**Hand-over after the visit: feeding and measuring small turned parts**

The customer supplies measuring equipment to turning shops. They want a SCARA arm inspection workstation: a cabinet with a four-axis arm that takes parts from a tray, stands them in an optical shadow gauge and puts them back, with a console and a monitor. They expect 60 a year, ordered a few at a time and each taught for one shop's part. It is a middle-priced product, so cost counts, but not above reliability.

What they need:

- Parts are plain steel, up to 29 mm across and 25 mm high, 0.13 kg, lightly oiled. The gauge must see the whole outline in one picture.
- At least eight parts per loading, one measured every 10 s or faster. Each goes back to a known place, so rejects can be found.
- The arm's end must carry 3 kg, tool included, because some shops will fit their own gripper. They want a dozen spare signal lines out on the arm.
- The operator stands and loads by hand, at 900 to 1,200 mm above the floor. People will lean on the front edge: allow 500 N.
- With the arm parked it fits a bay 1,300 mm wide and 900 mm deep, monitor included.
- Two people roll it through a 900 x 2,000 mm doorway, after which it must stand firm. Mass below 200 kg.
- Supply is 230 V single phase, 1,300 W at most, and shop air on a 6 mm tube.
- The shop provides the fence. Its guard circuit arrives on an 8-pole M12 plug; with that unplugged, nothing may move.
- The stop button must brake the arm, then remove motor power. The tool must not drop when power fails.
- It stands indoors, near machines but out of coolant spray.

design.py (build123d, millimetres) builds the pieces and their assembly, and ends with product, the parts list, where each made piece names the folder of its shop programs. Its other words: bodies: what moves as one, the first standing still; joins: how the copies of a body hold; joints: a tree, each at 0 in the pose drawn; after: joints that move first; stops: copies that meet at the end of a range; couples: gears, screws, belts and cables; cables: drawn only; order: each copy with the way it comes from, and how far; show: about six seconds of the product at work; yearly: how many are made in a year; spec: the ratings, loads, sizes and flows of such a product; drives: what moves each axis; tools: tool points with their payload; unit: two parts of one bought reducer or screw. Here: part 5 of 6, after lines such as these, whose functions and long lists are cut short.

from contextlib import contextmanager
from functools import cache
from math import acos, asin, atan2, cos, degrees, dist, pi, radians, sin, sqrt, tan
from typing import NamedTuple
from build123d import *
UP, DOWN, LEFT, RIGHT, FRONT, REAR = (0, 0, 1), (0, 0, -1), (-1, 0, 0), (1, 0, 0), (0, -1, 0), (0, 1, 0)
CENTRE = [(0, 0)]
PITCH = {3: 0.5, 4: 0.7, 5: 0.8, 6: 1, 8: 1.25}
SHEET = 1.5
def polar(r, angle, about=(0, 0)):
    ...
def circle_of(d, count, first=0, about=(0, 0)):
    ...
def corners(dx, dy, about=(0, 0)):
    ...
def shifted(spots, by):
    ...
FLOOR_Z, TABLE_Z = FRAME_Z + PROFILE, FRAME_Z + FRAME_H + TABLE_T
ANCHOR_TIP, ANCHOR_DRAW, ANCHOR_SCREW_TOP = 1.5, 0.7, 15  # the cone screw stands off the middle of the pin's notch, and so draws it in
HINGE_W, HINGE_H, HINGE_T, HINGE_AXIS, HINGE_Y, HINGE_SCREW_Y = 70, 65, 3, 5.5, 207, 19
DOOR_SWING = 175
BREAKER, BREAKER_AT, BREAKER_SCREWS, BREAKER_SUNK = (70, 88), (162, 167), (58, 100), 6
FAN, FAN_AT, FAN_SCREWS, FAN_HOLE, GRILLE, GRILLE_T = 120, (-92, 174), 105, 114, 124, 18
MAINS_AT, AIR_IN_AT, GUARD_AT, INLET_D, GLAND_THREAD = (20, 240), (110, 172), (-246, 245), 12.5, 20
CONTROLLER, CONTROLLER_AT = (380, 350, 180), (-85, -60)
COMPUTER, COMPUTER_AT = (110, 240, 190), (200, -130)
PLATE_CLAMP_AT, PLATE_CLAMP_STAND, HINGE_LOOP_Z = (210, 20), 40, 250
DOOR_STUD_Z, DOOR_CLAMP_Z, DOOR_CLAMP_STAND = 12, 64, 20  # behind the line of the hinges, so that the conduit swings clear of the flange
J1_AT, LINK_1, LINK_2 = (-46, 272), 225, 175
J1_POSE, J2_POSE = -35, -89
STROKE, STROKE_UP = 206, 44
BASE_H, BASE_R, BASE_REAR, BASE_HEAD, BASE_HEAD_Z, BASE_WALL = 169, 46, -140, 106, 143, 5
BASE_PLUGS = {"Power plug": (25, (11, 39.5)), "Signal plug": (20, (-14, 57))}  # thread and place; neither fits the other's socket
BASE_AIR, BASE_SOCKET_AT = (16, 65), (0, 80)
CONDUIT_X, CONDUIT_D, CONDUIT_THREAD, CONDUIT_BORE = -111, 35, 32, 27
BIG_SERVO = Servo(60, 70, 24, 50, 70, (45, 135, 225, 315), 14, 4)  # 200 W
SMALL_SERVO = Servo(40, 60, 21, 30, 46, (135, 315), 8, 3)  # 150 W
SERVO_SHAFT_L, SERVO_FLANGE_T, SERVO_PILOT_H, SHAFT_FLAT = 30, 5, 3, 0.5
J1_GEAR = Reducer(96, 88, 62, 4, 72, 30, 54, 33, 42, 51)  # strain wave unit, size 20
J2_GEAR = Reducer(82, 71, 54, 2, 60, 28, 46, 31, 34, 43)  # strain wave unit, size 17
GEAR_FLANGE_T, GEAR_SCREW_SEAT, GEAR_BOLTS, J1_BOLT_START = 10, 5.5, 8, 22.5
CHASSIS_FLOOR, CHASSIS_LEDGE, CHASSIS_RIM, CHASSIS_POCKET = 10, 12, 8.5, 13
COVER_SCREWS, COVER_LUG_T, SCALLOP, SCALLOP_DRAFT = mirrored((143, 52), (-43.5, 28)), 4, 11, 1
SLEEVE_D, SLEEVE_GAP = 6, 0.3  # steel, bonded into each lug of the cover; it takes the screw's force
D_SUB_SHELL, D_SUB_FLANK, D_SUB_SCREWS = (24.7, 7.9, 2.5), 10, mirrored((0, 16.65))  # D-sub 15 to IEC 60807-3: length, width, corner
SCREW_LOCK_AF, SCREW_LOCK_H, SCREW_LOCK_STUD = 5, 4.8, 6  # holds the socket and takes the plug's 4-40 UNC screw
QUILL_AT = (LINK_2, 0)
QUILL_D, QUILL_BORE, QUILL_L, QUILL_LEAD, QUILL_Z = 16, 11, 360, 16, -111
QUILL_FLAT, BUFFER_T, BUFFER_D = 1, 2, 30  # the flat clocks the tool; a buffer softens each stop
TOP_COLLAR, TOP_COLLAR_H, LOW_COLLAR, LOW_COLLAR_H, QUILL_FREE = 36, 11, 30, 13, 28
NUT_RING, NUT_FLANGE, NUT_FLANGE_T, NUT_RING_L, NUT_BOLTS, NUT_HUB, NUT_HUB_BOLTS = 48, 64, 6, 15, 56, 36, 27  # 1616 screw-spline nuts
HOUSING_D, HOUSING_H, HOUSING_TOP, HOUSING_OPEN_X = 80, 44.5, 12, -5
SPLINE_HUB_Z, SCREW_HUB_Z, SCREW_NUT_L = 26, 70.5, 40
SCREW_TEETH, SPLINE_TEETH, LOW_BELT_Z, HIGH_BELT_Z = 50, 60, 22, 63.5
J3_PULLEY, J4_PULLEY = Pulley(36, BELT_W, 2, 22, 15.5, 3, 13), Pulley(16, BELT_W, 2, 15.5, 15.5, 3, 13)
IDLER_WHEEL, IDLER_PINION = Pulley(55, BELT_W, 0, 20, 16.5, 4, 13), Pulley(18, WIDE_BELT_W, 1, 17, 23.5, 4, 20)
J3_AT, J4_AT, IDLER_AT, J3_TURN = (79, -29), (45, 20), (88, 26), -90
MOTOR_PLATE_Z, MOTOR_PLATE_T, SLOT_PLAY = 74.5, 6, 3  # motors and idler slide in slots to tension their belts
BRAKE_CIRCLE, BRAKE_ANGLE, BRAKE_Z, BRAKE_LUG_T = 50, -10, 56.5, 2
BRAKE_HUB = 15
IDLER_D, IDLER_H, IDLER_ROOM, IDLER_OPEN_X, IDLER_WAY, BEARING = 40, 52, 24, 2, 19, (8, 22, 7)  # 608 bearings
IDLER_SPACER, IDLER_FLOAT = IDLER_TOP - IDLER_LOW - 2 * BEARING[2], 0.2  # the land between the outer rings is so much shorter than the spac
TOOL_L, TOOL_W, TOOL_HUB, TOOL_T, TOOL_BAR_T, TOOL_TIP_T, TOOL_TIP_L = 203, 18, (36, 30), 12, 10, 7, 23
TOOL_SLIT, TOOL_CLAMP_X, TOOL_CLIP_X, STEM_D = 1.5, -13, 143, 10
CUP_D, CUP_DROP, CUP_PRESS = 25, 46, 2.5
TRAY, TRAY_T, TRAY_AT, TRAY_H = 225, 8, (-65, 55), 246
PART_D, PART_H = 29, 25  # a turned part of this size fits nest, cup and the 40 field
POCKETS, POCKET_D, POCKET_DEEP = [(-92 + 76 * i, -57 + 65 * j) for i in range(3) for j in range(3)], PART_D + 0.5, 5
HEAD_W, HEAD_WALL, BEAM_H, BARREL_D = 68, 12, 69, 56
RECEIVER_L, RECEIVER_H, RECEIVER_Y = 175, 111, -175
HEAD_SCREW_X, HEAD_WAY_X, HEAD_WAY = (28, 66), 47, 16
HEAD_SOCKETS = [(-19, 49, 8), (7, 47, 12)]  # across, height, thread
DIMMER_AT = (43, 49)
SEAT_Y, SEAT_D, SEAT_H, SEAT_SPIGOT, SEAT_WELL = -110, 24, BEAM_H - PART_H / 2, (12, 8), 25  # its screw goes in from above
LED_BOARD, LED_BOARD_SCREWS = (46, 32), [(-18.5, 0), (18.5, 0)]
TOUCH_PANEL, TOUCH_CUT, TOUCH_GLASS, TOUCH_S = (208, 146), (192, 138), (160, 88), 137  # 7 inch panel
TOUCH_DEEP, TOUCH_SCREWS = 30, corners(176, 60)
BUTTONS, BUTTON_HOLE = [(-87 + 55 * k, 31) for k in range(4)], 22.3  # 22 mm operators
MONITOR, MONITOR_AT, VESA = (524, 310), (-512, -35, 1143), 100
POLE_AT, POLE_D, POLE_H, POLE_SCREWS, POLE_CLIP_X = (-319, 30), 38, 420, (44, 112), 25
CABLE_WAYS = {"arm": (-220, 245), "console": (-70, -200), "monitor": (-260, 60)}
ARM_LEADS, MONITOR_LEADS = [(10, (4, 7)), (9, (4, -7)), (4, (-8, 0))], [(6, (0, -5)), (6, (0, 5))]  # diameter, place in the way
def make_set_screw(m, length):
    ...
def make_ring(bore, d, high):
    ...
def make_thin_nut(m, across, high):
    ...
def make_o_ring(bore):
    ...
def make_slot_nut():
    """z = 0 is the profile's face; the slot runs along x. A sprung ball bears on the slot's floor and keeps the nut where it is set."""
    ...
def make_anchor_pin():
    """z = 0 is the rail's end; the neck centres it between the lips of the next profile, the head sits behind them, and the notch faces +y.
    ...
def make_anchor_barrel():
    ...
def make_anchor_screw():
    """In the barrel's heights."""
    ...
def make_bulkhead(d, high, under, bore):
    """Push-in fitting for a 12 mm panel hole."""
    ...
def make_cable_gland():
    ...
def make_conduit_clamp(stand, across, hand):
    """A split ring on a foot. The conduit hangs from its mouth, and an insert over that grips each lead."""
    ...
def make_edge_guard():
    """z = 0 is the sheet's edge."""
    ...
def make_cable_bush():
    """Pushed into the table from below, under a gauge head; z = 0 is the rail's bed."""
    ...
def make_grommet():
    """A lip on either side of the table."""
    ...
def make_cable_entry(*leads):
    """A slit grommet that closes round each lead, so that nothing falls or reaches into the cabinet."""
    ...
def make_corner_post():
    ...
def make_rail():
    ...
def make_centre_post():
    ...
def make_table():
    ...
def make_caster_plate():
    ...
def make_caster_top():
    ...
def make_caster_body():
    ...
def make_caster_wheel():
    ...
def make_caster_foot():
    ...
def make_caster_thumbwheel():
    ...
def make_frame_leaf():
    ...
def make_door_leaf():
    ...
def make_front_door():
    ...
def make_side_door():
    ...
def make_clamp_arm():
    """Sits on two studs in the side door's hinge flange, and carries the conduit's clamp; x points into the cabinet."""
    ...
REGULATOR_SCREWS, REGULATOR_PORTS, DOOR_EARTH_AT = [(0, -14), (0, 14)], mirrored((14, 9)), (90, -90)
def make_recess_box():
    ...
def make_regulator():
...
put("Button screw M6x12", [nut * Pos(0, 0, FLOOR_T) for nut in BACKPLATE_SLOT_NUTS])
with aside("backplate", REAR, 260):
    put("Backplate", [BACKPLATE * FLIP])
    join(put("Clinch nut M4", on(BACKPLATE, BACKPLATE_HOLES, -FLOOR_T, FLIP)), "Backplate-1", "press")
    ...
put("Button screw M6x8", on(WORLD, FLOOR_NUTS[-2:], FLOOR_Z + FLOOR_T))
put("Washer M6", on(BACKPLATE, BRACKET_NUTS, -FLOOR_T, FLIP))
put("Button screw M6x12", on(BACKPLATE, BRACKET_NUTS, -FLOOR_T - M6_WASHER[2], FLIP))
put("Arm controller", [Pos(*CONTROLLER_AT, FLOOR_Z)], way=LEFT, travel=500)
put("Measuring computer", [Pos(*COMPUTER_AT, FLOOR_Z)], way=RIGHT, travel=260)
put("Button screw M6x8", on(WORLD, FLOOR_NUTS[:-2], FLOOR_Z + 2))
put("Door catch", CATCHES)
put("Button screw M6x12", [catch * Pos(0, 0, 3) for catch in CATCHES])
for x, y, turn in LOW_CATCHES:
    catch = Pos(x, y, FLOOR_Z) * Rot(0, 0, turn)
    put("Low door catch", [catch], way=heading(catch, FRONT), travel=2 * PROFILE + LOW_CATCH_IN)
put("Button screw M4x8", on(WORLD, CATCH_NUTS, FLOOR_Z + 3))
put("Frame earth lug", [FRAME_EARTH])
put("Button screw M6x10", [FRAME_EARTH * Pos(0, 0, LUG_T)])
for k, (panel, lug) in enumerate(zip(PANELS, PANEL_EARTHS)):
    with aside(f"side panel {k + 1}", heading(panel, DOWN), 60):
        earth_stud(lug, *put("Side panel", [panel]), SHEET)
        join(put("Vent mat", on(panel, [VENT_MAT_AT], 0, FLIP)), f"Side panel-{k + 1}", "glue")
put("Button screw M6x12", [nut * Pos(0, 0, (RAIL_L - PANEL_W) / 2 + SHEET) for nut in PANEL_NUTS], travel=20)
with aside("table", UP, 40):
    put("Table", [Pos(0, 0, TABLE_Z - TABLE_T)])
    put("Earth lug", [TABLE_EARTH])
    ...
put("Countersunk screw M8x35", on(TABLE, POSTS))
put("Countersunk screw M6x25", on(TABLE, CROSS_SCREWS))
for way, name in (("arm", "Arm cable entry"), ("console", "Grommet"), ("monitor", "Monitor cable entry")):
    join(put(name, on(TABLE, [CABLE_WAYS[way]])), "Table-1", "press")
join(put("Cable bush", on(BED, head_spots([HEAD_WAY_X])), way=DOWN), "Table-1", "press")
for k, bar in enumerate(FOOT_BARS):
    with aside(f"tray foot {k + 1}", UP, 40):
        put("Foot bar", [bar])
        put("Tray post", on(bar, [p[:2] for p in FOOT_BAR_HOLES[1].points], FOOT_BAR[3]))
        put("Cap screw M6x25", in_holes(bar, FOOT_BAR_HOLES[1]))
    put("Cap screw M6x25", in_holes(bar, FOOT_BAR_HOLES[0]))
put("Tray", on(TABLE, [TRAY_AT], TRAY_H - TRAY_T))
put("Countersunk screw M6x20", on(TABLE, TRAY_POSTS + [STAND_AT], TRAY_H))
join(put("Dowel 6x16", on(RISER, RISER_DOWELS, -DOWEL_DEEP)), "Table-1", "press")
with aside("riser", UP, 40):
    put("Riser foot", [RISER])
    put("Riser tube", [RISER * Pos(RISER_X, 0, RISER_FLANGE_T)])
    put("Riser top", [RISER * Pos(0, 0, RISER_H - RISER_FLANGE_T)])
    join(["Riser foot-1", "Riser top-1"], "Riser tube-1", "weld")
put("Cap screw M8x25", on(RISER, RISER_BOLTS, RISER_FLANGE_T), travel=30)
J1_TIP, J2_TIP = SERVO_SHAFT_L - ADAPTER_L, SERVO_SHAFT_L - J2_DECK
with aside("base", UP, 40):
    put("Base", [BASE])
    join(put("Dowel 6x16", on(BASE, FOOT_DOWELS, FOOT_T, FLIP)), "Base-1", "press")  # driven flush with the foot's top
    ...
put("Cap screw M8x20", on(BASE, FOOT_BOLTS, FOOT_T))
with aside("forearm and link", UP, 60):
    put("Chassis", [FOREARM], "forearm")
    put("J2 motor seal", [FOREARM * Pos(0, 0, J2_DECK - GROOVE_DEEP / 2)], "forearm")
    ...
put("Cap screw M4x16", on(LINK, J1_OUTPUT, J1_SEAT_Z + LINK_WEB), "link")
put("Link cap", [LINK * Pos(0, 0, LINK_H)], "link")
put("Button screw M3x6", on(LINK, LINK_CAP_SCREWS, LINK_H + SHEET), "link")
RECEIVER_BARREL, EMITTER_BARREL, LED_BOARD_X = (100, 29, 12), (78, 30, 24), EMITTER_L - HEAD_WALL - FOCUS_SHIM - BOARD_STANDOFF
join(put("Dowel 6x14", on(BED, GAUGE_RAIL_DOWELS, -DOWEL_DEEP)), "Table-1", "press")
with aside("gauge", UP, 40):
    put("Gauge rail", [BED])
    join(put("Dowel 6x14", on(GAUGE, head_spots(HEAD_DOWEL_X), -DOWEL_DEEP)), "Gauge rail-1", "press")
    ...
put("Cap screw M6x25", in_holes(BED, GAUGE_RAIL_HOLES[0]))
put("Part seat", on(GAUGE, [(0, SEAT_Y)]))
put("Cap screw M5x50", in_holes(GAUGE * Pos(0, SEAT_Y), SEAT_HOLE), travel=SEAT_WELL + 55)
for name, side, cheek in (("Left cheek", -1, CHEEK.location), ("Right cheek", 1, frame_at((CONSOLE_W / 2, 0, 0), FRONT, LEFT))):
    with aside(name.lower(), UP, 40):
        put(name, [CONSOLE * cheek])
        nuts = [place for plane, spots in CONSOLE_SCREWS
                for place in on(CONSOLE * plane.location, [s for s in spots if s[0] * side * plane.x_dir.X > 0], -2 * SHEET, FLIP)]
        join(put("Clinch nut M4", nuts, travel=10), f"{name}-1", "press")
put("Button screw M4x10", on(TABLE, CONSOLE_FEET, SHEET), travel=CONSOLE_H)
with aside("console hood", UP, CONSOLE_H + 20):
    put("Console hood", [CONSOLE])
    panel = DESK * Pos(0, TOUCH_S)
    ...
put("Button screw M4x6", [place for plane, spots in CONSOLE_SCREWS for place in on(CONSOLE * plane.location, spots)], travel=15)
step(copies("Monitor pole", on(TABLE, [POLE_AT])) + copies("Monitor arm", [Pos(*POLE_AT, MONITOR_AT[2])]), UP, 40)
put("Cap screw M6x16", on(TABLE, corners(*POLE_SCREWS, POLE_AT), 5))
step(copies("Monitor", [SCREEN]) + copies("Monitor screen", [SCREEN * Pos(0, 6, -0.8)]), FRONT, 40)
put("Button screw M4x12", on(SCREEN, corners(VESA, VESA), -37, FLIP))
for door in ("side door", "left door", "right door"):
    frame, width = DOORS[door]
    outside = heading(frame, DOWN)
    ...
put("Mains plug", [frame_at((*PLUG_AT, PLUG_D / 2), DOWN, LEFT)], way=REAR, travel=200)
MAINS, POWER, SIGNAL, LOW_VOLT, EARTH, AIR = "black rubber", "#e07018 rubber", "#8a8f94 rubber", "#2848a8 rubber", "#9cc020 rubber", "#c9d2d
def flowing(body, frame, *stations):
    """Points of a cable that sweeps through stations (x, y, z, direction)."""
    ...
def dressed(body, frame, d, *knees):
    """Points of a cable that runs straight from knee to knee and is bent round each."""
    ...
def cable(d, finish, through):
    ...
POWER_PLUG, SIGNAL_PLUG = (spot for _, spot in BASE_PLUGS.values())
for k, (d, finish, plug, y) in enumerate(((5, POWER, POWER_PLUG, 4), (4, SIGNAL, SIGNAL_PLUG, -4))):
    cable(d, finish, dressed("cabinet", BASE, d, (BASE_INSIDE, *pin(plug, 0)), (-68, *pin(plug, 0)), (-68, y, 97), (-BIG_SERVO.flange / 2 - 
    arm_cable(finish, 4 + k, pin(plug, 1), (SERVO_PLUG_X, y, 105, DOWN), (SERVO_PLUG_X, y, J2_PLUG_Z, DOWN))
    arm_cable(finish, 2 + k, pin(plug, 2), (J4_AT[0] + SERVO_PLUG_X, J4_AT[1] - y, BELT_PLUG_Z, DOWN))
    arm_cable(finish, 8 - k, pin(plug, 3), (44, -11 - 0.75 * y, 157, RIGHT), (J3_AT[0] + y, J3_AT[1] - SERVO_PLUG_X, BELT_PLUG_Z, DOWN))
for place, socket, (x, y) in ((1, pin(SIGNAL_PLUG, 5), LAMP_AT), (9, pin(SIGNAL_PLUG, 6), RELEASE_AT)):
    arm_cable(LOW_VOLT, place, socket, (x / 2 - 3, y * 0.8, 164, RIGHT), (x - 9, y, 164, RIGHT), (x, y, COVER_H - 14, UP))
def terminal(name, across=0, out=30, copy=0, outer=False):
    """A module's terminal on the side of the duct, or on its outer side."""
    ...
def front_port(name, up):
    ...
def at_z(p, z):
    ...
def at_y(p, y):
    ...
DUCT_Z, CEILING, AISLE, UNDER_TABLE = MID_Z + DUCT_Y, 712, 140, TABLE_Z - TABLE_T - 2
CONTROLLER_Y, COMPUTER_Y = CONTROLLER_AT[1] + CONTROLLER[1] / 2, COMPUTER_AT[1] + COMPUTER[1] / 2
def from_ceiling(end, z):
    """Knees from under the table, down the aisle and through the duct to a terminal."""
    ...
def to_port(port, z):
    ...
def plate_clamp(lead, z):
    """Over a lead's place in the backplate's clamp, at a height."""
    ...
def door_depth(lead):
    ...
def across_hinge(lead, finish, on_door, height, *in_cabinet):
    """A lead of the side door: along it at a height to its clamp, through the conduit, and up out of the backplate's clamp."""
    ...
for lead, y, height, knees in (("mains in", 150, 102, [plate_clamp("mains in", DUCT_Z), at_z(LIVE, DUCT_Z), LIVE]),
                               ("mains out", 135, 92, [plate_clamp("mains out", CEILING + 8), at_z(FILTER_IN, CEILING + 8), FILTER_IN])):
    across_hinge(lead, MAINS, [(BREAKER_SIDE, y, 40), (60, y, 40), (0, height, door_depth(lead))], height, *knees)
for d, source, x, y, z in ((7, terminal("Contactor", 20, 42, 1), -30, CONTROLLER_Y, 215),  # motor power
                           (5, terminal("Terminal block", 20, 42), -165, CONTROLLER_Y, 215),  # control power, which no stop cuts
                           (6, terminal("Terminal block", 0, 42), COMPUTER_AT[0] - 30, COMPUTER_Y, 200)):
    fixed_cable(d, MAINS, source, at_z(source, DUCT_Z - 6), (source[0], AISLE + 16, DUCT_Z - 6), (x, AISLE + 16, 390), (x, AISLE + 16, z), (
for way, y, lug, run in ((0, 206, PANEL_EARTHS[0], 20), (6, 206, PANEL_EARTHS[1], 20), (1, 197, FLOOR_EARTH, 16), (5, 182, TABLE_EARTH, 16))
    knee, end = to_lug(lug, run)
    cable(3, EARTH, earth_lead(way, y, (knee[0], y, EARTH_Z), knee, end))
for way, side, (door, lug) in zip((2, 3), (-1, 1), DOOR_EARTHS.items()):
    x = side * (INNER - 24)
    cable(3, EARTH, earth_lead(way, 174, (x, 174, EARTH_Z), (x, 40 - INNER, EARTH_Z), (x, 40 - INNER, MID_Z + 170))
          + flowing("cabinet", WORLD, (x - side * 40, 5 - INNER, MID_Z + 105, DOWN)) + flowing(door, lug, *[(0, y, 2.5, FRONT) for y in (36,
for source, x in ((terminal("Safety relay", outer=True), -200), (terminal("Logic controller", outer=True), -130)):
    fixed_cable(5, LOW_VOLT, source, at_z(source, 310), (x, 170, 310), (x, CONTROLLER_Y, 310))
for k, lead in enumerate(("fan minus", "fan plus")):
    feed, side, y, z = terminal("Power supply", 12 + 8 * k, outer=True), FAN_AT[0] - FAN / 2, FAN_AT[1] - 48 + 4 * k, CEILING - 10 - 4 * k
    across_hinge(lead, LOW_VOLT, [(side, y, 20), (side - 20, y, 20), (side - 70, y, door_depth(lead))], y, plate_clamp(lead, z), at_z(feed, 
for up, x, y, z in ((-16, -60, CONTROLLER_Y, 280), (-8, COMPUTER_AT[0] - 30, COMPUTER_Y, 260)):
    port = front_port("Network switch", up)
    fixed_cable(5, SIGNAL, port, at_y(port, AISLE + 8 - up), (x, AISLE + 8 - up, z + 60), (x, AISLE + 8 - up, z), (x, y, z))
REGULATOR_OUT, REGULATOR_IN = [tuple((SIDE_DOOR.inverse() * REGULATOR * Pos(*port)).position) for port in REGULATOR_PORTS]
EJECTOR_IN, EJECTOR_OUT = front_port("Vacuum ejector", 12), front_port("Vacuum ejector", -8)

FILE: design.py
for lead, port, height, knees in (("air in", REGULATOR_IN, 36, [(*AIR_IN_AT, DUCT_Z - 16), (*AIR_IN_AT, FLOOR_Z + 20)]),
                                  ("air out", REGULATOR_OUT, 48, [(EJECTOR_IN[0], 168, DUCT_Z), at_y(EJECTOR_IN, 168), EJECTOR_IN])):
    across_hinge(lead, AIR, [port, (*port[:2], 112), (-140, port[1], 112), (-185, height, door_depth(lead))], height,
                 plate_clamp(lead, knees[0][2]), *knees)

# From the controller and the ejector up through the table to the base's panel
x, y = CABLE_WAYS["arm"]
for (d, (dx, dy)), finish, (side, high), z in zip(ARM_LEADS, (POWER, SIGNAL), (POWER_PLUG, SIGNAL_PLUG), (220, 260)):
    lane = x - 30 - 2 * dy
    cable(d, finish, flowing("cabinet", BASE, (BASE_REAR - SHEET - 15, side, high - 28, DOWN))
          + dressed("cabinet", WORLD, d, (x + dx, y + dy, TABLE_Z + 30), (x + dx, y + dy, CEILING - dy), (lane, AISLE + 14, CEILING - dy),
                    (lane, AISLE + 14, z), (lane, CONTROLLER_Y, z)))
d, (dx, _) = ARM_LEADS[2]
cable(d, AIR, flowing("cabinet", BASE, (BASE_REAR - SHEET - 17, *BASE_AIR, LEFT), (BASE_REAR - 45, BASE_AIR[0] - 4, BASE_AIR[1] - 30, DOWN))
      + dressed("cabinet", WORLD, d, (x + dx, y, TABLE_Z + 30), (x + dx, y, CEILING + 18), (x + dx, AISLE - 10, CEILING + 18),
                (EJECTOR_OUT[0], AISLE - 10, CEILING + 18), at_y(EJECTOR_OUT, AISLE - 10), EJECTOR_OUT))

# Console: buttons to the PLC, the stop button to the safety relay, the touch panel to supply and switch
x, y = CABLE_WAYS["console"]
CONSOLE_LEADS = [((*spot, -42), 4, LOW_VOLT, from_ceiling(end, CEILING - 6 * k)) for k, (spot, end) in enumerate(zip(
    BUTTONS, [terminal("Logic controller", across, 42) for across in (-40, -20, 0)] + [terminal("Safety relay", 0, 42)]))]
CONSOLE_LEADS += [((30, TOUCH_S, -TOUCH_DEEP), 4, LOW_VOLT, from_ceiling(terminal("Power supply", 0, 42), CEILING)),
                  ((-30, TOUCH_S, -TOUCH_DEEP), 5, SIGNAL, to_port(front_port("Network switch", 10), CEILING))]
for (back, d, finish, knees), (dx, dy) in zip(CONSOLE_LEADS, circle_of(16, 6, 150)):
    cable(d, finish, flowing("cabinet", DESK, (*back, DOWN))
          + dressed("cabinet", WORLD, d, (x + dx, y + dy, TABLE_Z + 3), (x + dx, y + dy, knees[0][2]), *knees))

# Monitor: mains and video, down the pole
x, y = CABLE_WAYS["monitor"]
for (d, (_, dy)), clip, back, knees in zip(MONITOR_LEADS, (-3.5, 3.5), (120, 95), (
        from_ceiling(terminal("Terminal block", -20, 42), CEILING - 30),
        [(COMPUTER_AT[0], y + 20, CEILING - 40), (COMPUTER_AT[0], y + 20, 320), (COMPUTER_AT[0], COMPUTER_Y, 320)])):
    cable(d, MAINS, flowing("cabinet", SCREEN, (back, -75 + clip, -34, DOWN))
          + flowing("cabinet", TABLE * Pos(*POLE_AT), (-10, 36 + clip, 250, (1, 0, -0.5)), (POLE_CLIP_X, clip, 175, DOWN), (POLE_CLIP_X, clip, 130, DOWN))
          + dressed("cabinet", WORLD, d, (x, y + dy, TABLE_Z + 8), (x, y + dy, knees[0][2]), *knees))


# Gauge: camera to the computer and its two sockets, lamp board to the PLC and its dimmer
def down_from_head(head, d, x, z, *knees):
    way = point(head, HEAD_WAY_X, 0, 0)
    inside = dressed("cabinet", head, d, (x, 0, z), (x, 0, 29), (HEAD_WAY_X, 0, 29), (HEAD_WAY_X, 0, 0))
    return inside + dressed("cabinet", WORLD, d, at_z(way, UNDER_TABLE), at_z(way, knees[0][2]), *knees)


CAMERA_X = RECEIVER_BARREL[0] + 15
cable(5, SIGNAL, down_from_head(RECEIVER, 5, CAMERA_X, BEAM_H - 14.5, (COMPUTER_AT[0] + 30, 40, CEILING), (COMPUTER_AT[0] + 30, 40, 290),
                                (COMPUTER_AT[0] + 30, COMPUTER_Y, 290)))
for y, z, _ in HEAD_SOCKETS:
    cable(3, SIGNAL, flowing("cabinet", RECEIVER, (CAMERA_X + 15, y / 2, BEAM_H - 9, RIGHT), (RECEIVER_L - 11, y, z, RIGHT)))
cable(4, LOW_VOLT, down_from_head(EMITTER, 4, LED_BOARD_X - 4, BEAM_H - LED_BOARD[1] / 2, (200, AISLE, CEILING - 18),
                                  *from_ceiling(terminal("Logic controller", 20, 42), CEILING - 18)))
cable(2.5, LOW_VOLT, flowing("cabinet", EMITTER, (DIMMER_AT[0], HEAD_W / 2 - 9, DIMMER_AT[1], FRONT), (56, 12, 40, RIGHT),
                             (LED_BOARD_X - 17, 10, 40, RIGHT), (LED_BOARD_X - 4, 10, BEAM_H - LED_BOARD[1] / 2, UP)))

PROFILE_ALLOY, ALLOY, BENT_ALLOY, CASTING = "aluminium 6063-T6", "aluminium 6061-T6", "aluminium 5052-H32", "aluminium A356"
STEEL, MILD_SHEET = "mild steel S235", "steel DC01"
WHITE, DOOR_WHITE, GREEN = "#f1f0f0 paint", "#edf2f8 paint", "#2b7a4e paint"
BLACK, GREY, RED, ZINC, STAINLESS = "black plastic", "light grey plastic", "#e0231c plastic", "zinc steel", "stainless steel"
LARGE_MOTOR = "AC servo motor 200 W, 0.64 N m, 6000 rpm, 17-bit absolute encoder, sealed shaft 14 x 30"
SMALL_MOTOR = "AC servo motor 150 W, 0.48 N m, 6000 rpm, 17-bit absolute encoder, sealed shaft 8 x 30"
J1_UNIT, J2_UNIT = "strain wave reducer size 20, 80:1, with crossed-roller bearing", "strain wave reducer size 17, 50:1, with crossed-roller bearing"
SCREW_SPLINE, BRAKE_UNIT = "ball screw and ball spline 1616 with rotary nuts", "spring-applied brake 24 V 6 W, 0.5 N m"
CASTER, REGULATOR_UNIT = "levelling caster size 80, 500 kg", "air filter-regulator 8 bar with dial"
BREAKER_UNIT, TOUCH_UNIT, MONITOR_UNIT = "main switch and circuit breaker, 2 poles, 230 V 10 A", "touch panel 7 inch 24 V 8 W", "monitor 23 inch 230 V 25 W"
CAMERA_UNIT, COLLIMATOR = "telecentric camera, 40 mm field, 24 V 4 W", "aspheric collimator 50 mm, f 90, with yellow-green filter"


def made(material, finish):
    return {"material": material, "finish": finish}


def bought(name, finish, grams, threads=(), material=None):
    return {"bought": name, "finish": finish,
            "grams": grams} | ({"threads": threads} if threads else {}) | ({"material": material} if material else {})


def thread(is_male, d, pitch, a, b):
    return {"male": is_male, "d": d, "pitch": pitch or PITCH[d], "from": list(a), "to": list(b)}


def female(d, spots, z0, z1, pitch=0):
    return [thread(False, d, pitch, (x, y, z0), (x, y, z1)) for x, y in spots]


def male(d, z0, z1, pitch=0):
    return [thread(True, d, pitch, (0, 0, z0), (0, 0, z1))]


def output_threads(gear):
    return female(4, circle_of(gear.output_circle, GEAR_BOLTS), gear.output_h, gear.output_h - 8)


def hub_threads(z, deep):
    return female(4, circle_of(NUT_HUB_BOLTS, 4), z, z + deep)


def set_thread(m, z, hub):
    return [thread(False, m, 0, (hub / 2, 0, z), (SMALL_SERVO.shaft / 2, 0, z))]


def timing_pulley(size, grams):
    return bought(f"timing pulley 3GT, {size.teeth} teeth, for a {size.belt} belt, bore 8", "aluminium", grams,
                  set_thread(size.screw, size.screw_z, size.hub))


def collar_thread(d, high):
    screw = collar_screw_place(d, high).location
    return [thread(False, 4, 0, point(screw, 0, 0, -3.75), point(screw, 0, 0, -12))]


def operator(name):
    return bought(name, "aluminium", 40, male(22, 0, -14, 1))


def hinge(name, fixed, moving, frame, **more):
    return {"name": name, "type": "hinge", "on": fixed, "moves": moving, "at": point(frame, 0, 0, 0), "axis": list(UP)} | more


def door_joint(door, catch, leaf):
    pin = HINGES[door][0] * Pos(0, 0, HINGE_AXIS)
    return hinge(door, "cabinet", door, pin, axis=heading(DOORS[door][0], REAR), range=[0, DOOR_SWING], holds_by=[catch, leaf])


NEST_Z, SEAT_Z, NESTS = TABLE_Z + TRAY_H - POCKET_DEEP, GAUGE.position.Z + SEAT_H, shifted(POCKETS, TRAY_AT)
CARRY = STROKE_UP - 2  # J3 at which a carried part passes 6 over those in the tray
PICTURE_RISE = 15  # lifts the cup off the part and out of the beam, which is 49 across


def on_part(z):
    """The value of J3 that presses the cup on a part standing at height z."""
    return z + PART_H - CUP_PRESS - point(TOOL, 0, 0, -CUP_DROP)[2]


def reach(x, y, bar):
    quill = polar(-TOOL_L, bar, (x - J1_AT[0], y - J1_AT[1]))
    elbow = -acos((dist(quill, (0, 0)) ** 2 - LINK_1 ** 2 - LINK_2 ** 2) / (2 * LINK_1 * LINK_2))
    shoulder = degrees(atan2(quill[1], quill[0]) - atan2(LINK_2 * sin(elbow), LINK_1 + LINK_2 * cos(elbow)))
    turns = shoulder - J1_POSE, degrees(elbow) - J2_POSE
    return {"J1": round(turns[0], 1), "J2": round(turns[1], 1), "J4": round(bar - 180 - sum(turns), 1)}


PIECES = {
    "Corner post": made(PROFILE_ALLOY, "anodised aluminium"),
    "Rail": made(PROFILE_ALLOY, "anodised aluminium"),
    "Centre post": made(PROFILE_ALLOY, "anodised aluminium"),
    "Anchor barrel": bought("cross barrel of an anchor connector, slot 8", ZINC, 7, female(8, CENTRE, ANCHOR_SCREW_TOP, ANCHOR_TIP + 2)),
    "Anchor pin": bought("notched pin of an anchor connector, slot 8", ZINC, 10),
    "Anchor screw": bought("cone set screw M8 of an anchor connector, slot 8", ZINC, 4, male(8, ANCHOR_SCREW_TOP, ANCHOR_TIP + 4)),
    "Slot nut": bought("slot nut M6 with spring ball, slot 8", ZINC, 11, female(6, CENTRE, -1, -9.5)),
    "Floor pan": made(MILD_SHEET, WHITE),
    "Backplate": made("galvanised steel DX51D", ZINC),
    "Backplate bracket": made("galvanised steel DX51D", ZINC),
    "Side panel": made(MILD_SHEET, DOOR_WHITE),
    "Vent mat": bought("filter mat 410 x 95 x 4 with a self-adhesive rim", "dark grey plastic", 40),
    "Table": made(STEEL, "#1c1d1c paint"),
    "Grommet": bought("push-in grommet 40 for a 15 mm plate", "black rubber", 14, material="rubber EPDM"),
    "Arm cable entry": bought("slit multi-hole cable entry 40, IP54, for a 15 mm plate", "black rubber", 18, material="rubber EPDM"),

    "Monitor cable entry": bought("slit two-hole cable entry 40, IP54, for a 15 mm plate", "black rubber", 18, material="rubber EPDM"),
    "Cable bush": bought("push-in cable bush 16", "black rubber", 3, material="rubber EPDM"),
    "Inlet gland": bought("cable gland M20 with strain relief", BLACK, 12, male(GLAND_THREAD, 0, -9, 1.5), "PA6"),
    "Gland nut": bought("lock nut M20 x 1.5", BLACK, 2, female(GLAND_THREAD, CENTRE, 0, 5, 1.5), "PA6"),
    "Door cable clamp": bought("split conduit clamp NW 23 with a 7-way strain relief, low foot", BLACK, 18, material="PA6"),
    "Plate cable clamp": bought("split conduit clamp NW 23 with a 7-way strain relief, high foot", BLACK, 25, material="PA6"),
    "Clamp arm": made("galvanised steel DX51D", ZINC),
    "Edge guard": bought("clip-on edge protection strip for 1.5 sheet, 250 long", "black rubber", 8, material="rubber EPDM"),
    "Guard socket": bought("panel socket M12, 8 poles, 24 V 2 A, for the guard circuit", "nickel", 16, male(12, 0, -11, 1)),
    "Inlet terminal": bought("covered inlet terminal 230 V 16 A, L N PE", GREY, 70, material="PA6"),
    "Air inlet": bought("push-in bulkhead fitting M12 for 6 mm tube", "nickel", 16, male(12, 0, -9, 1)),
    "Mains plug": bought("mains plug 230 V 16 A with earth", BLACK, 45),
    "Caster plate": made(ALLOY, "aluminium"),
    "Caster top": bought(CASTER, "blackened steel", 260),
    "Caster body": bought(CASTER, "#dedbc8 paint", 520),
    "Caster wheel": bought(CASTER, BLACK, 120, material="PA6"),
    "Caster foot": bought(CASTER, BLACK, 200),
    "Caster thumbwheel": bought(CASTER, RED, 40),
    "Front door": made(MILD_SHEET, DOOR_WHITE),
    "Side door": made(MILD_SHEET, DOOR_WHITE),
    "Recess box": made(MILD_SHEET, DOOR_WHITE),
    "Hinge frame leaf": bought("butt hinge 65 x 70", STAINLESS, 75),
    "Hinge door leaf": bought("butt hinge 65 x 70", STAINLESS, 55),
    "Pull": bought("snap-in recessed pull 108", "aluminium", 25, material="ABS"),
    "Pull cap": bought("snap-in recessed pull 108", BLACK, 2, material="ABS"),
    "Door catch": bought("magnetic door catch 20 N", BLACK, 45),
    "Low door catch": bought("magnetic door catch 20 N, floor mounting", BLACK, 50),
    "Air regulator": bought(REGULATOR_UNIT, BLACK, 260, female(4, REGULATOR_SCREWS, 0, 10)),
    "Regulator dial": bought(REGULATOR_UNIT, "#dfe4f5 plastic", 3),
    "Main breaker": bought(BREAKER_UNIT, GREY, 380, female(4, corners(*BREAKER_SCREWS), SHEET, 12)),
    "Breaker handle": bought(BREAKER_UNIT, "#8c1a16 plastic", 15),
    "Fan": bought("fan 120 x 25, 24 V 3 W", BLACK, 160),
    "Fan grille": bought("fan grille 120 with filter mat", "#eeeeea plastic", 70, female(4, corners(FAN_SCREWS, FAN_SCREWS), 0, -14), "ABS"),
    "Finger guard": bought("wire finger guard 120", "chrome", 35),
    "DIN rail": bought("mounting rail EN 60715 35 x 7.5", ZINC, 140),
    "Wire duct": bought("slotted wire duct 50 x 50", GREY, 110, material="PVC"),
    "Earth lug": bought("toothed ring terminal M4 for the earth wire", "brass", 2),
    "Frame earth lug": bought("toothed ring terminal M6 for the earth wire", "brass", 2),
    "Line filter": bought("line filter 230 V 16 A", GREY, 320, material="PA6"),
    "Terminal block": bought("terminal block 2.5 mm2, L N PE, with fuses", GREY, 160, material="PA6"),
    "Contactor": bought("contactor 12 A, 24 V coil, mirror contact", GREY, 350, material="PA6"),
    "Power supply": bought("power supply 230 V to 24 V 5 A", GREY, 600, material="PA6"),
    "Safety relay": bought("two-channel safety relay 24 V with guard input and delayed contacts", "#e8c412 plastic", 250, material="PA6"),
    "Logic controller": bought("PLC 24 V, 16 inputs, 16 outputs, Ethernet", "dark grey plastic", 480, material="PA6"),
    "Network switch": bought("Ethernet switch 24 V, 5 ports", "dark grey plastic", 220, material="PA6"),
    "Vacuum ejector": bought("vacuum ejector with latching 24 V valve and vacuum switch", BLACK, 180, material="PA6"),
    "Arm controller": bought("four-axis servo controller 230 V 1.1 kVA with separate control supply and 24 V brake output", "light grey paint", 7500),
    "Measuring computer": bought("box computer 230 V 90 W", "dark grey paint", 3400),
    "Riser foot": made(STEEL, WHITE),
    "Riser tube": made(STEEL, WHITE),
    "Riser top": made(STEEL, WHITE),
    "Base": made(CASTING, WHITE),
    "Base panel": made(MILD_SHEET, WHITE),
    "Power plug": bought("keyed angle plug and panel socket M25, 12 poles and earth, 400 V 7 A", "nickel", 100, male(BASE_PLUGS["Power plug"][0], 0, -12, 1)),
    "Signal plug": bought("keyed angle plug and panel socket M20, 26 poles, 50 V 2 A", "nickel", 70, male(BASE_PLUGS["Signal plug"][0], 0, -12, 1)),
    "Battery board": made("FR4", "green"),
    "Inspection plug": {"bought": "ISO4026 M6x8", "finish": "blackened steel"},
    "Conduit gland": bought("swivel conduit fitting M32 for 35 mm conduit", BLACK, 45, male(CONDUIT_THREAD, 0, -8, 1.5), "PA6"),
    "Conduit elbow": bought("swivel conduit elbow M32 for 35 mm conduit", BLACK, 75, male(CONDUIT_THREAD, 0, -9, 1.5), "PA6"),
    "Harness grip": bought("split multi-hole strain relief insert M32", "black rubber", 5, material="rubber NBR"),
    "Conduit nut": bought("lock nut M32 x 1.5", BLACK, 5, female(CONDUIT_THREAD, CENTRE, 0, 5, 1.5), "PA6"),
    "Motor adapter": made(ALLOY, "aluminium"),
    "Large servo stator": bought(LARGE_MOTOR, "black paint", 560),
    "Large servo rotor": bought(LARGE_MOTOR, "steel", 220, female(4, CENTRE, SERVO_SHAFT_L, SERVO_SHAFT_L - 10)),
    "Large servo encoder": bought(LARGE_MOTOR, RED, 60),
    "Small servo stator": bought(SMALL_MOTOR, "black paint", 360),
    "Small servo rotor": bought(SMALL_MOTOR, "steel", 110, female(3, CENTRE, SERVO_SHAFT_L, SERVO_SHAFT_L - 10)),
    "Small servo encoder": bought(SMALL_MOTOR, RED, 35),
    "J1 circular spline": bought(J1_UNIT, "blackened steel", 640),
    "J1 flexspline": bought(J1_UNIT, "steel", 220, output_threads(J1_GEAR)),
    "J1 wave generator": bought(J1_UNIT, "steel", 120),
    "J1 housing seal": {"bought": f"ORING {seal_bores(J1_GEAR)[0]}x1.5", "material": "rubber NBR"},
    "J1 output seal": {"bought": f"ORING {seal_bores(J1_GEAR)[1]}x1.5", "material": "rubber NBR"},
    "J2 circular spline": bought(J2_UNIT, "blackened steel", 450),
    "J2 flexspline": bought(J2_UNIT, "steel", 150, output_threads(J2_GEAR)),
    "J2 wave generator": bought(J2_UNIT, "steel", 80),
    "J2 housing seal": {"bought": f"ORING {seal_bores(J2_GEAR)[0]}x1.5", "material": "rubber NBR"},
    "J2 output seal": {"bought": f"ORING {seal_bores(J2_GEAR)[1]}x1.5", "material": "rubber NBR"},
    "J1 motor seal": {"bought": f"ORING {motor_seal(BIG_SERVO)}x1.5", "material": "rubber NBR"},
    "J2 motor seal": {"bought": f"ORING {motor_seal(SMALL_SERVO)}x1.5", "material": "rubber NBR"},
    "Link": made(CASTING, WHITE),
    "Link cap": made(MILD_SHEET, WHITE),
    "Chassis": made(CASTING, WHITE),
    "Forearm cover": made("PA12", WHITE),
    "Lug sleeve": bought("compression limiter 4.3 x 6 x 4", ZINC, 0.4),
    "Grease plug": bought("push-in blanking plug 8", "black rubber", 0.4, material="rubber NBR"),
    "Nut cover": made("PA12", WHITE),
    "Top plate": made(MILD_SHEET, WHITE),
    "Top pillar": made(ALLOY, "aluminium"),
    "Air fitting": bought("push-in bulkhead fitting M12 for 4 mm tube", "nickel", 14, male(12, 0, -12, 1)),
    "Signal lamp": bought("panel lamp M12, 24 V 20 mA", RED, 6, male(12, 0, -14, 1)),
    "Brake release button": bought("push button M12, 24 V 1 A", BLACK, 6, male(12, 0, -14, 1)),
    "User socket": bought("D-sub socket, 15 poles", "nickel", 12, female(3, D_SUB_SCREWS, 0, -4)),
    "Screw lock": bought("D-sub female screw lock, 4-40 UNC, stud M3 x 6", "nickel", 1, male(3, 0, -SCREW_LOCK_STUD)),
    "Quill": bought(SCREW_SPLINE, "chrome", 290),
    "Nut ring": bought(SCREW_SPLINE, "steel", 135),
    "Nut bearing": bought(SCREW_SPLINE, "chrome", 15),
    "Spline nut": bought(SCREW_SPLINE, "steel", 280, hub_threads(SPLINE_HUB_Z - CHASSIS_FLOOR, -8)),
    "Screw nut": bought(SCREW_SPLINE, "steel", 220, hub_threads(SCREW_HUB_Z - CHASSIS_FLOOR - HOUSING_H, -8)),
    "Buffer ring": bought("buffer ring 16 x 30 x 2", "black rubber", 1, material="rubber NBR"),
    "Top collar": bought("clamp collar 16 x 36 x 11", STAINLESS, 65, collar_thread(TOP_COLLAR, TOP_COLLAR_H)),
    "Low collar": bought("clamp collar 16 x 30 x 13", STAINLESS, 45, collar_thread(LOW_COLLAR, LOW_COLLAR_H)),
    "Nut housing": made(ALLOY, "aluminium"),
    "Spline pulley": made(PROFILE_ALLOY, "anodised aluminium"),
    "Screw pulley": made(PROFILE_ALLOY, "anodised aluminium"),
    "Idler pinion": timing_pulley(IDLER_PINION, 11),
    "Idler wheel": timing_pulley(IDLER_WHEEL, 58),
    "Idler shaft": made("steel C45", "steel"),
    "Idler housing": made(ALLOY, "aluminium"),
    "Bearing outer ring": {"bought": "BEARING 608"},
    "Bearing inner ring": {"bought": "BEARING 608"},
    "Bearing spacer": bought("ground spacer 8.1 x 11 x 8", "steel", 2.7),
    "Idler shim": bought("shim ring 8 x 12 x 1", "steel", 0.5),
    "J3 motor pulley": timing_pulley(J3_PULLEY, 32),
    "J4 motor pulley": timing_pulley(J4_PULLEY, 7),
    "J3 belt": bought("toothed belt 330-3GT-9", "black rubber", 8, material="rubber CR"),
    "J4 first belt": bought("toothed belt 201-3GT-9", "black rubber", 5, material="rubber CR"),
    "J4 second belt": bought("toothed belt 303-3GT-15", "black rubber", 12, material="rubber CR"),
    "J3 motor plate": made(ALLOY, "aluminium"),
    "J4 motor plate": made(ALLOY, "aluminium"),
    "Motor pillar": made(ALLOY, "aluminium"),
    "Brake": bought(BRAKE_UNIT, "blackened steel", 150),
    "Brake disc": bought(BRAKE_UNIT, "dark grey plastic", 6),
    "Brake hub": bought("square brake hub 15, bore 8", "steel", 10, set_thread(3, -4, BRAKE_HUB)),
    "Brake spacer": bought("spacer 4.2 x 7 x 18", ZINC, 3),
    "Tool bar": made(ALLOY, "aluminium"),
    "Suction stem": bought("suction cup holder M10 with push-in fitting", "nickel", 30, male(STEM_D, 0, 17, 1)),
    "Stem nut": bought("panel nut M10 x 1", "nickel", 3, female(STEM_D, CENTRE, 0, 4, 1)),
    "Suction cup": bought("bellows suction cup 25", "black rubber", 4, material="rubber NBR"),
    "Tube clip": bought("screw-down tube clip 4", BLACK, 1, material="PA6"),
    "Tray": made(ALLOY, "anodised aluminium"),
    "Tray post": made("stainless steel 303", "chrome"),
    "Tray column": made(ALLOY, "grey anodised aluminium"),
    "Foot bar": made(ALLOY, "grey anodised aluminium"),
    "Tray stay": made(ALLOY, "grey anodised aluminium"),
    "Gauge rail": made(ALLOY, "#4a4a4a paint"),
    "Part seat": made("steel C45", "steel"),
    "Receiver frame": made(ALLOY, GREEN),
    "Emitter frame": made(ALLOY, GREEN),
    "Receiver hood": made(BENT_ALLOY, "anodised aluminium"),
    "Emitter hood": made(BENT_ALLOY, "anodised aluminium"),
    "Receiver side": made(BENT_ALLOY, "anodised aluminium"),
    "Emitter side": made(BENT_ALLOY, "anodised aluminium"),
    "Receiver barrel": bought(CAMERA_UNIT, "black paint", 240),
    "Receiver lens": bought(CAMERA_UNIT, "clear", 45, material="glass"),
    "Receiver window": bought(CAMERA_UNIT, "clear", 10, material="glass"),
    "Camera": bought(CAMERA_UNIT, "dark grey paint", 65),
    "Emitter barrel": bought(COLLIMATOR, "black paint", 200),
    "Emitter lens": bought(COLLIMATOR, "clear", 45, material="glass"),
    "Emitter window": bought(COLLIMATOR, "#f2ee4e plastic", 10, material="glass"),
    "LED board": made("FR4", "green"),
    "Board spacer": bought("spacer 3.2 x 7 x 8", "aluminium", 0.7),
    "Focus shim": bought("shim ring 3.2 x 7 x 0.3", STAINLESS, 0.07),
    "Trigger socket": bought("panel socket M8, 4 poles", "nickel", 8, male(8, 0, -11, 1)),
    "Network socket": bought("panel socket M12, 8 poles", "nickel", 16, male(12, 0, -11, 1)),
    "Dimmer knob": bought("snap-in LED dimmer knob 1 k", "dark grey plastic", 6, material="PA6"),
    "Console hood": made(MILD_SHEET, WHITE),
    "Left cheek": made(MILD_SHEET, WHITE),
    "Right cheek": made(MILD_SHEET, WHITE),
    "Touch panel": bought(TOUCH_UNIT, "#17602f plastic", 520, female(4, TOUCH_SCREWS, -TOUCH_DEEP, 8 - TOUCH_DEEP)),
    "Touch front": bought(TOUCH_UNIT, "#8e9aa8 plastic", 15),
    "Touch glass": bought(TOUCH_UNIT, "#6f8fd0 plastic", 30),
    "Touch clamp": bought("mounting clamp for a touch panel", BLACK, 22),
    "Start button": operator("green push button 22, 24 V"),
    "Green cap": bought("green push button 22, 24 V", "#12a070 plastic", 3),
    "Halt button": operator("red push button 22, 24 V"),
    "Red cap": bought("red push button 22, 24 V", RED, 3),
    "Reset button": operator("yellow push button 22, 24 V"),
    "Yellow cap": bought("yellow push button 22, 24 V", "#dcc822 plastic", 3),
    "Emergency stop": operator("emergency stop button 22, two opening contacts, 24 V"),
    "Mushroom": bought("emergency stop button 22, two opening contacts, 24 V", RED, 14),
    "Monitor": bought(MONITOR_UNIT, BLACK, 2600, female(4, corners(VESA, VESA), -34, -24)),
    "Monitor screen": bought(MONITOR_UNIT, "#0c0c0e plastic", 300),
    "Monitor pole": bought("monitor stand, VESA 100", "black paint", 950),
    "Monitor arm": bought("monitor stand, VESA 100", "black paint", 650),
    "Panel nut M12": bought("panel nut M12 x 1", "nickel", 1.3, female(12, CENTRE, 0, 3, 1)),
    "Panel nut M20": bought("panel nut M20 x 1", "nickel", 4, female(20, CENTRE, 0, 3, 1)),
    "Panel nut M22": bought("panel nut M22 x 1", "nickel", 6, female(22, CENTRE, 0, 4, 1)),
    "Panel nut M25": bought("panel nut M25 x 1", "nickel", 5, female(25, CENTRE, 0, 3, 1)),
    "Earth stud": {"bought": "STUD M4x8"},
    "Clamp stud": {"bought": "STUD M4x10"},
    "Lock nut M4": {"bought": "ISO10511 M4"},
    "Washer M3": {"bought": "ISO7089 M3", "finish": STAINLESS},
    "Washer M6": {"bought": "ISO7089 M6", "finish": STAINLESS},
    "Hardened washer M4": bought("hardened washer 4.3 x 10 x 1.6, 45 HRC", "blackened steel", 0.8),
    "Clinch nut M4": {"bought": "CLINCH M4"},
    "Clinch nut M6": {"bought": "CLINCH M6"},
    "Board standoff": {"bought": "STANDOFF M3x8"},
    "Dowel 4x10": {"bought": "ISO2338 4x10"},
    "Dowel 6x14": {"bought": "ISO2338 6x14"},
    "Dowel 6x16": {"bought": "ISO2338 6x16"},
    "Button screw M3x6": {"bought": "ISO7380 M3x6", "finish": STAINLESS},
    "Button screw M3x8": {"bought": "ISO7380 M3x8", "finish": STAINLESS},
    "Button screw M3x16": {"bought": "ISO7380 M3x16", "finish": STAINLESS},
    "Button screw M4x6": {"bought": "ISO7380 M4x6", "finish": STAINLESS},
    "Button screw M4x8": {"bought": "ISO7380 M4x8", "finish": STAINLESS},
    "Button screw M4x10": {"bought": "ISO7380 M4x10", "finish": STAINLESS},
    "Button screw M4x12": {"bought": "ISO7380 M4x12", "finish": STAINLESS},
    "Button screw M4x14": {"bought": "ISO7380 M4x14", "finish": "blackened steel"},
    "Button screw M6x8": {"bought": "ISO7380 M6x8", "finish": STAINLESS},
    "Button screw M6x10": {"bought": "ISO7380 M6x10", "finish": STAINLESS},
    "Button screw M6x12": {"bought": "ISO7380 M6x12", "finish": STAINLESS},
    "Cap screw M3x8": {"bought": "ISO4762 M3x8", "finish": "blackened steel"},
    "Cap screw M4x10": {"bought": "ISO4762 M4x10", "finish": STAINLESS},
    "Cap screw M4x12": {"bought": "ISO4762 M4x12", "finish": "blackened steel"},
    "Cap screw M4x14": {"bought": "ISO4762 M4x14", "finish": "blackened steel"},
    "Cap screw M4x16": {"bought": "ISO4762 M4x16", "finish": "blackened steel"},
    "Cap screw M4x20": {"bought": "ISO4762 M4x20", "finish": "blackened steel"},
    "Cap screw M4x25": {"bought": "ISO4762 M4x25", "finish": "blackened steel"},
    "Cap screw M4x40": {"bought": "ISO4762 M4x40", "finish": "blackened steel"},
    "Cap screw M5x25": {"bought": "ISO4762 M5x25", "finish": "blackened steel"},
    "Cap screw M5x50": {"bought": "ISO4762 M5x50", "finish": "blackened steel"},
    "Cap screw M6x16": {"bought": "ISO4762 M6x16", "finish": STAINLESS},
    "Cap screw M6x25": {"bought": "ISO4762 M6x25", "finish": "blackened steel"},
    "Cap screw M8x10": {"bought": "ISO4762 M8x10", "finish": "blackened steel"},
    "Cap screw M8x14": {"bought": "ISO4762 M8x14", "finish": STAINLESS},
    "Cap screw M8x20": {"bought": "ISO4762 M8x20", "finish": "blackened steel"},
    "Cap screw M8x25": {"bought": "ISO4762 M8x25", "finish": "blackened steel"},
    "Countersunk screw M4x10": {"bought": "ISO10642 M4x10", "finish": "blackened steel"},
    "Countersunk screw M6x20": {"bought": "ISO10642 M6x20", "finish": STAINLESS},
    "Countersunk screw M6x25": {"bought": "ISO10642 M6x25", "finish": "blackened steel"},
    "Countersunk screw M8x35": {"bought": "ISO10642 M8x35", "finish": "blackened steel"},
    "Set screw M3x4": {"bought": "ISO4026 M3x4", "finish": "blackened steel"},
    "Set screw M4x6": {"bought": "ISO4026 M4x6", "finish": "blackened steel"},
    "Set screw M4x8": {"bought": "ISO4026 M4x8", "finish": "blackened steel"},
}

if __name__ == "__main__":
    assembly = Compound(children=[
        *[place * make_corner_post() for place in AT["Corner post"]],  # Corner post
        *[place * make_rail() for place in AT["Rail"]],  # Rail
        *[place * make_centre_post() for place in AT["Centre post"]],  # Centre post
        *[place * make_anchor_barrel() for place in AT["Anchor barrel"]],  # Anchor barrel
        *[place * make_anchor_pin() for place in AT["Anchor pin"]],  # Anchor pin
        *[place * make_anchor_screw() for place in AT["Anchor screw"]],  # Anchor screw
        *[place * make_slot_nut() for place in AT["Slot nut"]],  # Slot nut
        *[place * make_floor_pan() for place in AT["Floor pan"]],  # Floor pan
        *[place * make_backplate() for place in AT["Backplate"]],  # Backplate
        *[place * make_backplate_bracket() for place in AT["Backplate bracket"]],  # Backplate bracket
        *[place * make_side_panel() for place in AT["Side panel"]],  # Side panel
        *[place * make_vent_mat() for place in AT["Vent mat"]],  # Vent mat
        *[place * make_table() for place in AT["Table"]],  # Table
        *[place * make_grommet() for place in AT["Grommet"]],  # Grommet
        *[place * make_cable_entry(*ARM_LEADS) for place in AT["Arm cable entry"]],  # Arm cable entry
        *[place * make_cable_entry(*MONITOR_LEADS) for place in AT["Monitor cable entry"]],  # Monitor cable entry
        *[place * make_cable_bush() for place in AT["Cable bush"]],  # Cable bush
        *[place * make_cable_gland() for place in AT["Inlet gland"]],  # Inlet gland
        *[place * make_thin_nut(GLAND_THREAD, 26, 5) for place in AT["Gland nut"]],  # Gland nut
        *[place * make_conduit_clamp(DOOR_CLAMP_STAND, RIGHT, 1) for place in AT["Door cable clamp"]],  # Door cable clamp
        *[place * make_conduit_clamp(PLATE_CLAMP_STAND, DOWN, -1) for place in AT["Plate cable clamp"]],  # Plate cable clamp
        *[place * make_clamp_arm() for place in AT["Clamp arm"]],  # Clamp arm
        *[place * make_edge_guard() for place in AT["Edge guard"]],  # Edge guard
        *[place * make_head_socket(12, 10) for place in AT["Guard socket"]],  # Guard socket
        *[place * make_inlet_terminal() for place in AT["Inlet terminal"]],  # Inlet terminal
        *[place * make_bulkhead(15, 20, 9, 6.1) for place in AT["Air inlet"]],  # Air inlet
        *[place * make_mains_plug() for place in AT["Mains plug"]],  # Mains plug
        *[place * make_caster_plate() for place in AT["Caster plate"]],  # Caster plate
        *[place * make_caster_top() for place in AT["Caster top"]],  # Caster top
        *[place * make_caster_body() for place in AT["Caster body"]],  # Caster body
        *[place * make_caster_wheel() for place in AT["Caster wheel"]],  # Caster wheel
        *[place * make_caster_foot() for place in AT["Caster foot"]],  # Caster foot
        *[place * make_caster_thumbwheel() for place in AT["Caster thumbwheel"]],  # Caster thumbwheel
        *[place * make_front_door() for place in AT["Front door"]],  # Front door
        *[place * make_side_door() for place in AT["Side door"]],  # Side door
        *[place * make_recess_box() for place in AT["Recess box"]],  # Recess box
        *[place * make_frame_leaf() for place in AT["Hinge frame leaf"]],  # Hinge frame leaf
        *[place * make_door_leaf() for place in AT["Hinge door leaf"]],  # Hinge door leaf
        *[place * make_pull() for place in AT["Pull"]],  # Pull
        *[place * make_pull_cap() for place in AT["Pull cap"]],  # Pull cap
        *[place * make_catch() for place in AT["Door catch"]],  # Door catch
        *[place * make_low_catch() for place in AT["Low door catch"]],  # Low door catch
        *[place * make_regulator() for place in AT["Air regulator"]],  # Air regulator
        *[place * make_ring(0, 37, 1) for place in AT["Regulator dial"]],  # Regulator dial
        *[place * make_breaker() for place in AT["Main breaker"]],  # Main breaker
        *[place * make_breaker_handle() for place in AT["Breaker handle"]],  # Breaker handle
        *[place * make_fan() for place in AT["Fan"]],  # Fan
        *[place * make_grille() for place in AT["Fan grille"]],  # Fan grille
        *[place * make_finger_guard() for place in AT["Finger guard"]],  # Finger guard
        *[place * make_din_rail() for place in AT["DIN rail"]],  # DIN rail
        *[place * make_duct() for place in AT["Wire duct"]],  # Wire duct
        *[place * make_earth_lug(4) for place in AT["Earth lug"]],  # Earth lug
        *[place * make_earth_lug(6) for place in AT["Frame earth lug"]],  # Frame earth lug
        *[place * make_module(*MODULES["Line filter"][2:]) for place in AT["Line filter"]],  # Line filter
        *[place * make_module(*MODULES["Terminal block"][2:]) for place in AT["Terminal block"]],  # Terminal block
        *[place * make_module(*MODULES["Contactor"][2:]) for place in AT["Contactor"]],  # Contactor
        *[place * make_module(*MODULES["Power supply"][2:]) for place in AT["Power supply"]],  # Power supply
        *[place * make_module(*MODULES["Safety relay"][2:]) for place in AT["Safety relay"]],  # Safety relay
        *[place * make_module(*MODULES["Logic controller"][2:]) for place in AT["Logic controller"]],  # Logic controller
        *[place * make_module(*MODULES["Network switch"][2:]) for place in AT["Network switch"]],  # Network switch
        *[place * make_module(*MODULES["Vacuum ejector"][2:]) for place in AT["Vacuum ejector"]],  # Vacuum ejector
        *[place * make_case(CONTROLLER) for place in AT["Arm controller"]],  # Arm controller
        *[place * make_case(COMPUTER) for place in AT["Measuring computer"]],  # Measuring computer
        *[place * make_riser_foot() for place in AT["Riser foot"]],  # Riser foot
        *[place * make_riser_tube() for place in AT["Riser tube"]],  # Riser tube
        *[place * make_riser_top() for place in AT["Riser top"]],  # Riser top
        *[place * make_base() for place in AT["Base"]],  # Base
        *[place * make_base_panel() for place in AT["Base panel"]],  # Base panel
        *[place * make_base_plug(BASE_PLUGS["Power plug"][0]) for place in AT["Power plug"]],  # Power plug
        *[place * make_base_plug(BASE_PLUGS["Signal plug"][0]) for place in AT["Signal plug"]],  # Signal plug
        *[place * make_battery_board() for place in AT["Battery board"]],  # Battery board
        *[place * make_set_screw(6, 8) for place in AT["Inspection plug"]],  # Inspection plug
        *[place * make_conduit_gland() for place in AT["Conduit gland"]],  # Conduit gland
        *[place * make_conduit_elbow() for place in AT["Conduit elbow"]],  # Conduit elbow
        *[place * make_harness_grip() for place in AT["Harness grip"]],  # Harness grip
        *[place * make_thin_nut(CONDUIT_THREAD, 38, 5) for place in AT["Conduit nut"]],  # Conduit nut
        *[place * make_motor_adapter() for place in AT["Motor adapter"]],  # Motor adapter
        *[place * make_stator(BIG_SERVO) for place in AT["Large servo stator"]],  # Large servo stator
        *[place * make_rotor(BIG_SERVO) for place in AT["Large servo rotor"]],  # Large servo rotor
        *[place * make_encoder(BIG_SERVO) for place in AT["Large servo encoder"]],  # Large servo encoder
        *[place * make_stator(SMALL_SERVO) for place in AT["Small servo stator"]],  # Small servo stator
        *[place * make_rotor(SMALL_SERVO) for place in AT["Small servo rotor"]],  # Small servo rotor
        *[place * make_encoder(SMALL_SERVO) for place in AT["Small servo encoder"]],  # Small servo encoder
        *[place * make_circular_spline(J1_GEAR) for place in AT["J1 circular spline"]],  # J1 circular spline
        *[place * make_flexspline(J1_GEAR) for place in AT["J1 flexspline"]],  # J1 flexspline
        *[place * make_wave_generator(J1_GEAR, BIG_SERVO, J1_TIP) for place in AT["J1 wave generator"]],  # J1 wave generator
        *[place * make_o_ring(seal_bores(J1_GEAR)[0]) for place in AT["J1 housing seal"]],  # J1 housing seal
        *[place * make_o_ring(seal_bores(J1_GEAR)[1]) for place in AT["J1 output seal"]],  # J1 output seal
        *[place * make_circular_spline(J2_GEAR) for place in AT["J2 circular spline"]],  # J2 circular spline
        *[place * make_flexspline(J2_GEAR) for place in AT["J2 flexspline"]],  # J2 flexspline
        *[place * make_wave_generator(J2_GEAR, SMALL_SERVO, J2_TIP) for place in AT["J2 wave generator"]],  # J2 wave generator
        *[place * make_o_ring(seal_bores(J2_GEAR)[0]) for place in AT["J2 housing seal"]],  # J2 housing seal
        *[place * make_o_ring(seal_bores(J2_GEAR)[1]) for place in AT["J2 output seal"]],  # J2 output seal
        *[place * make_o_ring(motor_seal(BIG_SERVO)) for place in AT["J1 motor seal"]],  # J1 motor seal
        *[place * make_o_ring(motor_seal(SMALL_SERVO)) for place in AT["J2 motor seal"]],  # J2 motor seal
        *[place * make_link() for place in AT["Link"]],  # Link
        *[place * make_link_cap() for place in AT["Link cap"]],  # Link cap
        *[place * make_chassis() for place in AT["Chassis"]],  # Chassis
        *[place * make_forearm_cover() for place in AT["Forearm cover"]],  # Forearm cover
        *[place * make_ring(4.3, SLEEVE_D, COVER_LUG_T) for place in AT["Lug sleeve"]],  # Lug sleeve
        *[place * make_grease_plug() for place in AT["Grease plug"]],  # Grease plug
        *[place * make_nut_cover() for place in AT["Nut cover"]],  # Nut cover
        *[place * make_top_plate() for place in AT["Top plate"]],  # Top plate
        *[place * make_top_pillar() for place in AT["Top pillar"]],  # Top pillar

        *[place * make_bulkhead(13, 17, 12, 4.1) for place in AT["Air fitting"]],  # Air fitting
        *[place * make_panel_lamp(17) for place in AT["Signal lamp"]],  # Signal lamp
        *[place * make_panel_lamp(5) for place in AT["Brake release button"]],  # Brake release button
        *[place * make_user_socket() for place in AT["User socket"]],  # User socket
        *[place * make_screw_lock() for place in AT["Screw lock"]],  # Screw lock
        *[place * make_quill() for place in AT["Quill"]],  # Quill
        *[place * make_nut_ring() for place in AT["Nut ring"]],  # Nut ring
        *[place * make_nut_bearing() for place in AT["Nut bearing"]],  # Nut bearing
        *[place * make_spline_nut() for place in AT["Spline nut"]],  # Spline nut
        *[place * make_screw_nut() for place in AT["Screw nut"]],  # Screw nut
        *[place * make_ring(QUILL_D - 0.4, BUFFER_D, BUFFER_T) for place in AT["Buffer ring"]],  # Buffer ring
        *[place * make_collar(TOP_COLLAR, TOP_COLLAR_H) for place in AT["Top collar"]],  # Top collar
        *[place * make_collar(LOW_COLLAR, LOW_COLLAR_H) for place in AT["Low collar"]],  # Low collar
        *[place * make_nut_housing() for place in AT["Nut housing"]],  # Nut housing
        *[place * make_spline_pulley() for place in AT["Spline pulley"]],  # Spline pulley
        *[place * make_screw_pulley() for place in AT["Screw pulley"]],  # Screw pulley
        *[place * make_stock_pulley(IDLER_PINION) for place in AT["Idler pinion"]],  # Idler pinion
        *[place * make_stock_pulley(IDLER_WHEEL) for place in AT["Idler wheel"]],  # Idler wheel
        *[place * make_idler_shaft() for place in AT["Idler shaft"]],  # Idler shaft
        *[place * make_idler_housing() for place in AT["Idler housing"]],  # Idler housing
        *[place * make_ring(12.6, BEARING[1], BEARING[2]) for place in AT["Bearing outer ring"]],  # Bearing outer ring
        *[place * make_ring(BEARING[0], 12.5, BEARING[2]) for place in AT["Bearing inner ring"]],  # Bearing inner ring
        *[place * make_ring(BEARING[0] + 0.1, IDLER_SHOULDER, IDLER_SPACER) for place in AT["Bearing spacer"]],  # Bearing spacer
        *[place * make_ring(BEARING[0] + 0.1, 12, 1) for place in AT["Idler shim"]],  # Idler shim
        *[place * make_stock_pulley(J3_PULLEY) for place in AT["J3 motor pulley"]],  # J3 motor pulley
        *[place * make_stock_pulley(J4_PULLEY) for place in AT["J4 motor pulley"]],  # J4 motor pulley
        *[place * make_belt(J3_AT, J3_PULLEY, QUILL_AT, SCREW_TEETH) for place in AT["J3 belt"]],  # J3 belt
        *[place * make_belt(J4_AT, J4_PULLEY, IDLER_AT, IDLER_WHEEL.teeth) for place in AT["J4 first belt"]],  # J4 first belt
        *[place * make_belt(IDLER_AT, IDLER_PINION, QUILL_AT, SPLINE_TEETH) for place in AT["J4 second belt"]],  # J4 second belt
        *[place * make_j3_plate() for place in AT["J3 motor plate"]],  # J3 motor plate
        *[place * make_j4_plate() for place in AT["J4 motor plate"]],  # J4 motor plate
        *[place * make_motor_pillar() for place in AT["Motor pillar"]],  # Motor pillar
        *[place * make_brake() for place in AT["Brake"]],  # Brake
        *[place * make_brake_disc() for place in AT["Brake disc"]],  # Brake disc
        *[place * make_brake_hub() for place in AT["Brake hub"]],  # Brake hub
        *[place * make_ring(4.2, 7, MOTOR_PLATE_Z - BRAKE_Z) for place in AT["Brake spacer"]],  # Brake spacer
        *[place * make_tool_bar() for place in AT["Tool bar"]],  # Tool bar
        *[place * make_suction_stem() for place in AT["Suction stem"]],  # Suction stem
        *[place * make_thin_nut(STEM_D, 14, 4) for place in AT["Stem nut"]],  # Stem nut
        *[place * make_suction_cup() for place in AT["Suction cup"]],  # Suction cup
        *[place * make_tube_clip() for place in AT["Tube clip"]],  # Tube clip
        *[place * make_tray() for place in AT["Tray"]],  # Tray
        *[place * make_tray_post() for place in AT["Tray post"]],  # Tray post
        *[place * make_tray_column() for place in AT["Tray column"]],  # Tray column
        *[place * make_foot_bar() for place in AT["Foot bar"]],  # Foot bar
        *[place * make_tray_stay() for place in AT["Tray stay"]],  # Tray stay
        *[place * make_gauge_rail() for place in AT["Gauge rail"]],  # Gauge rail
        *[place * make_part_seat() for place in AT["Part seat"]],  # Part seat
        *[place * make_receiver_frame() for place in AT["Receiver frame"]],  # Receiver frame
        *[place * make_emitter_frame() for place in AT["Emitter frame"]],  # Emitter frame
        *[place * make_receiver_hood() for place in AT["Receiver hood"]],  # Receiver hood
        *[place * make_emitter_hood() for place in AT["Emitter hood"]],  # Emitter hood
        *[place * make_receiver_side() for place in AT["Receiver side"]],  # Receiver side
        *[place * make_emitter_side() for place in AT["Emitter side"]],  # Emitter side
        *[place * make_barrel(*RECEIVER_BARREL) for place in AT["Receiver barrel"]],  # Receiver barrel
        *[place * make_lens() for place in AT["Receiver lens"]],  # Receiver lens
        *[place * make_ring(0, 58, 1.5) for place in AT["Receiver window"]],  # Receiver window
        *[place * make_camera() for place in AT["Camera"]],  # Camera
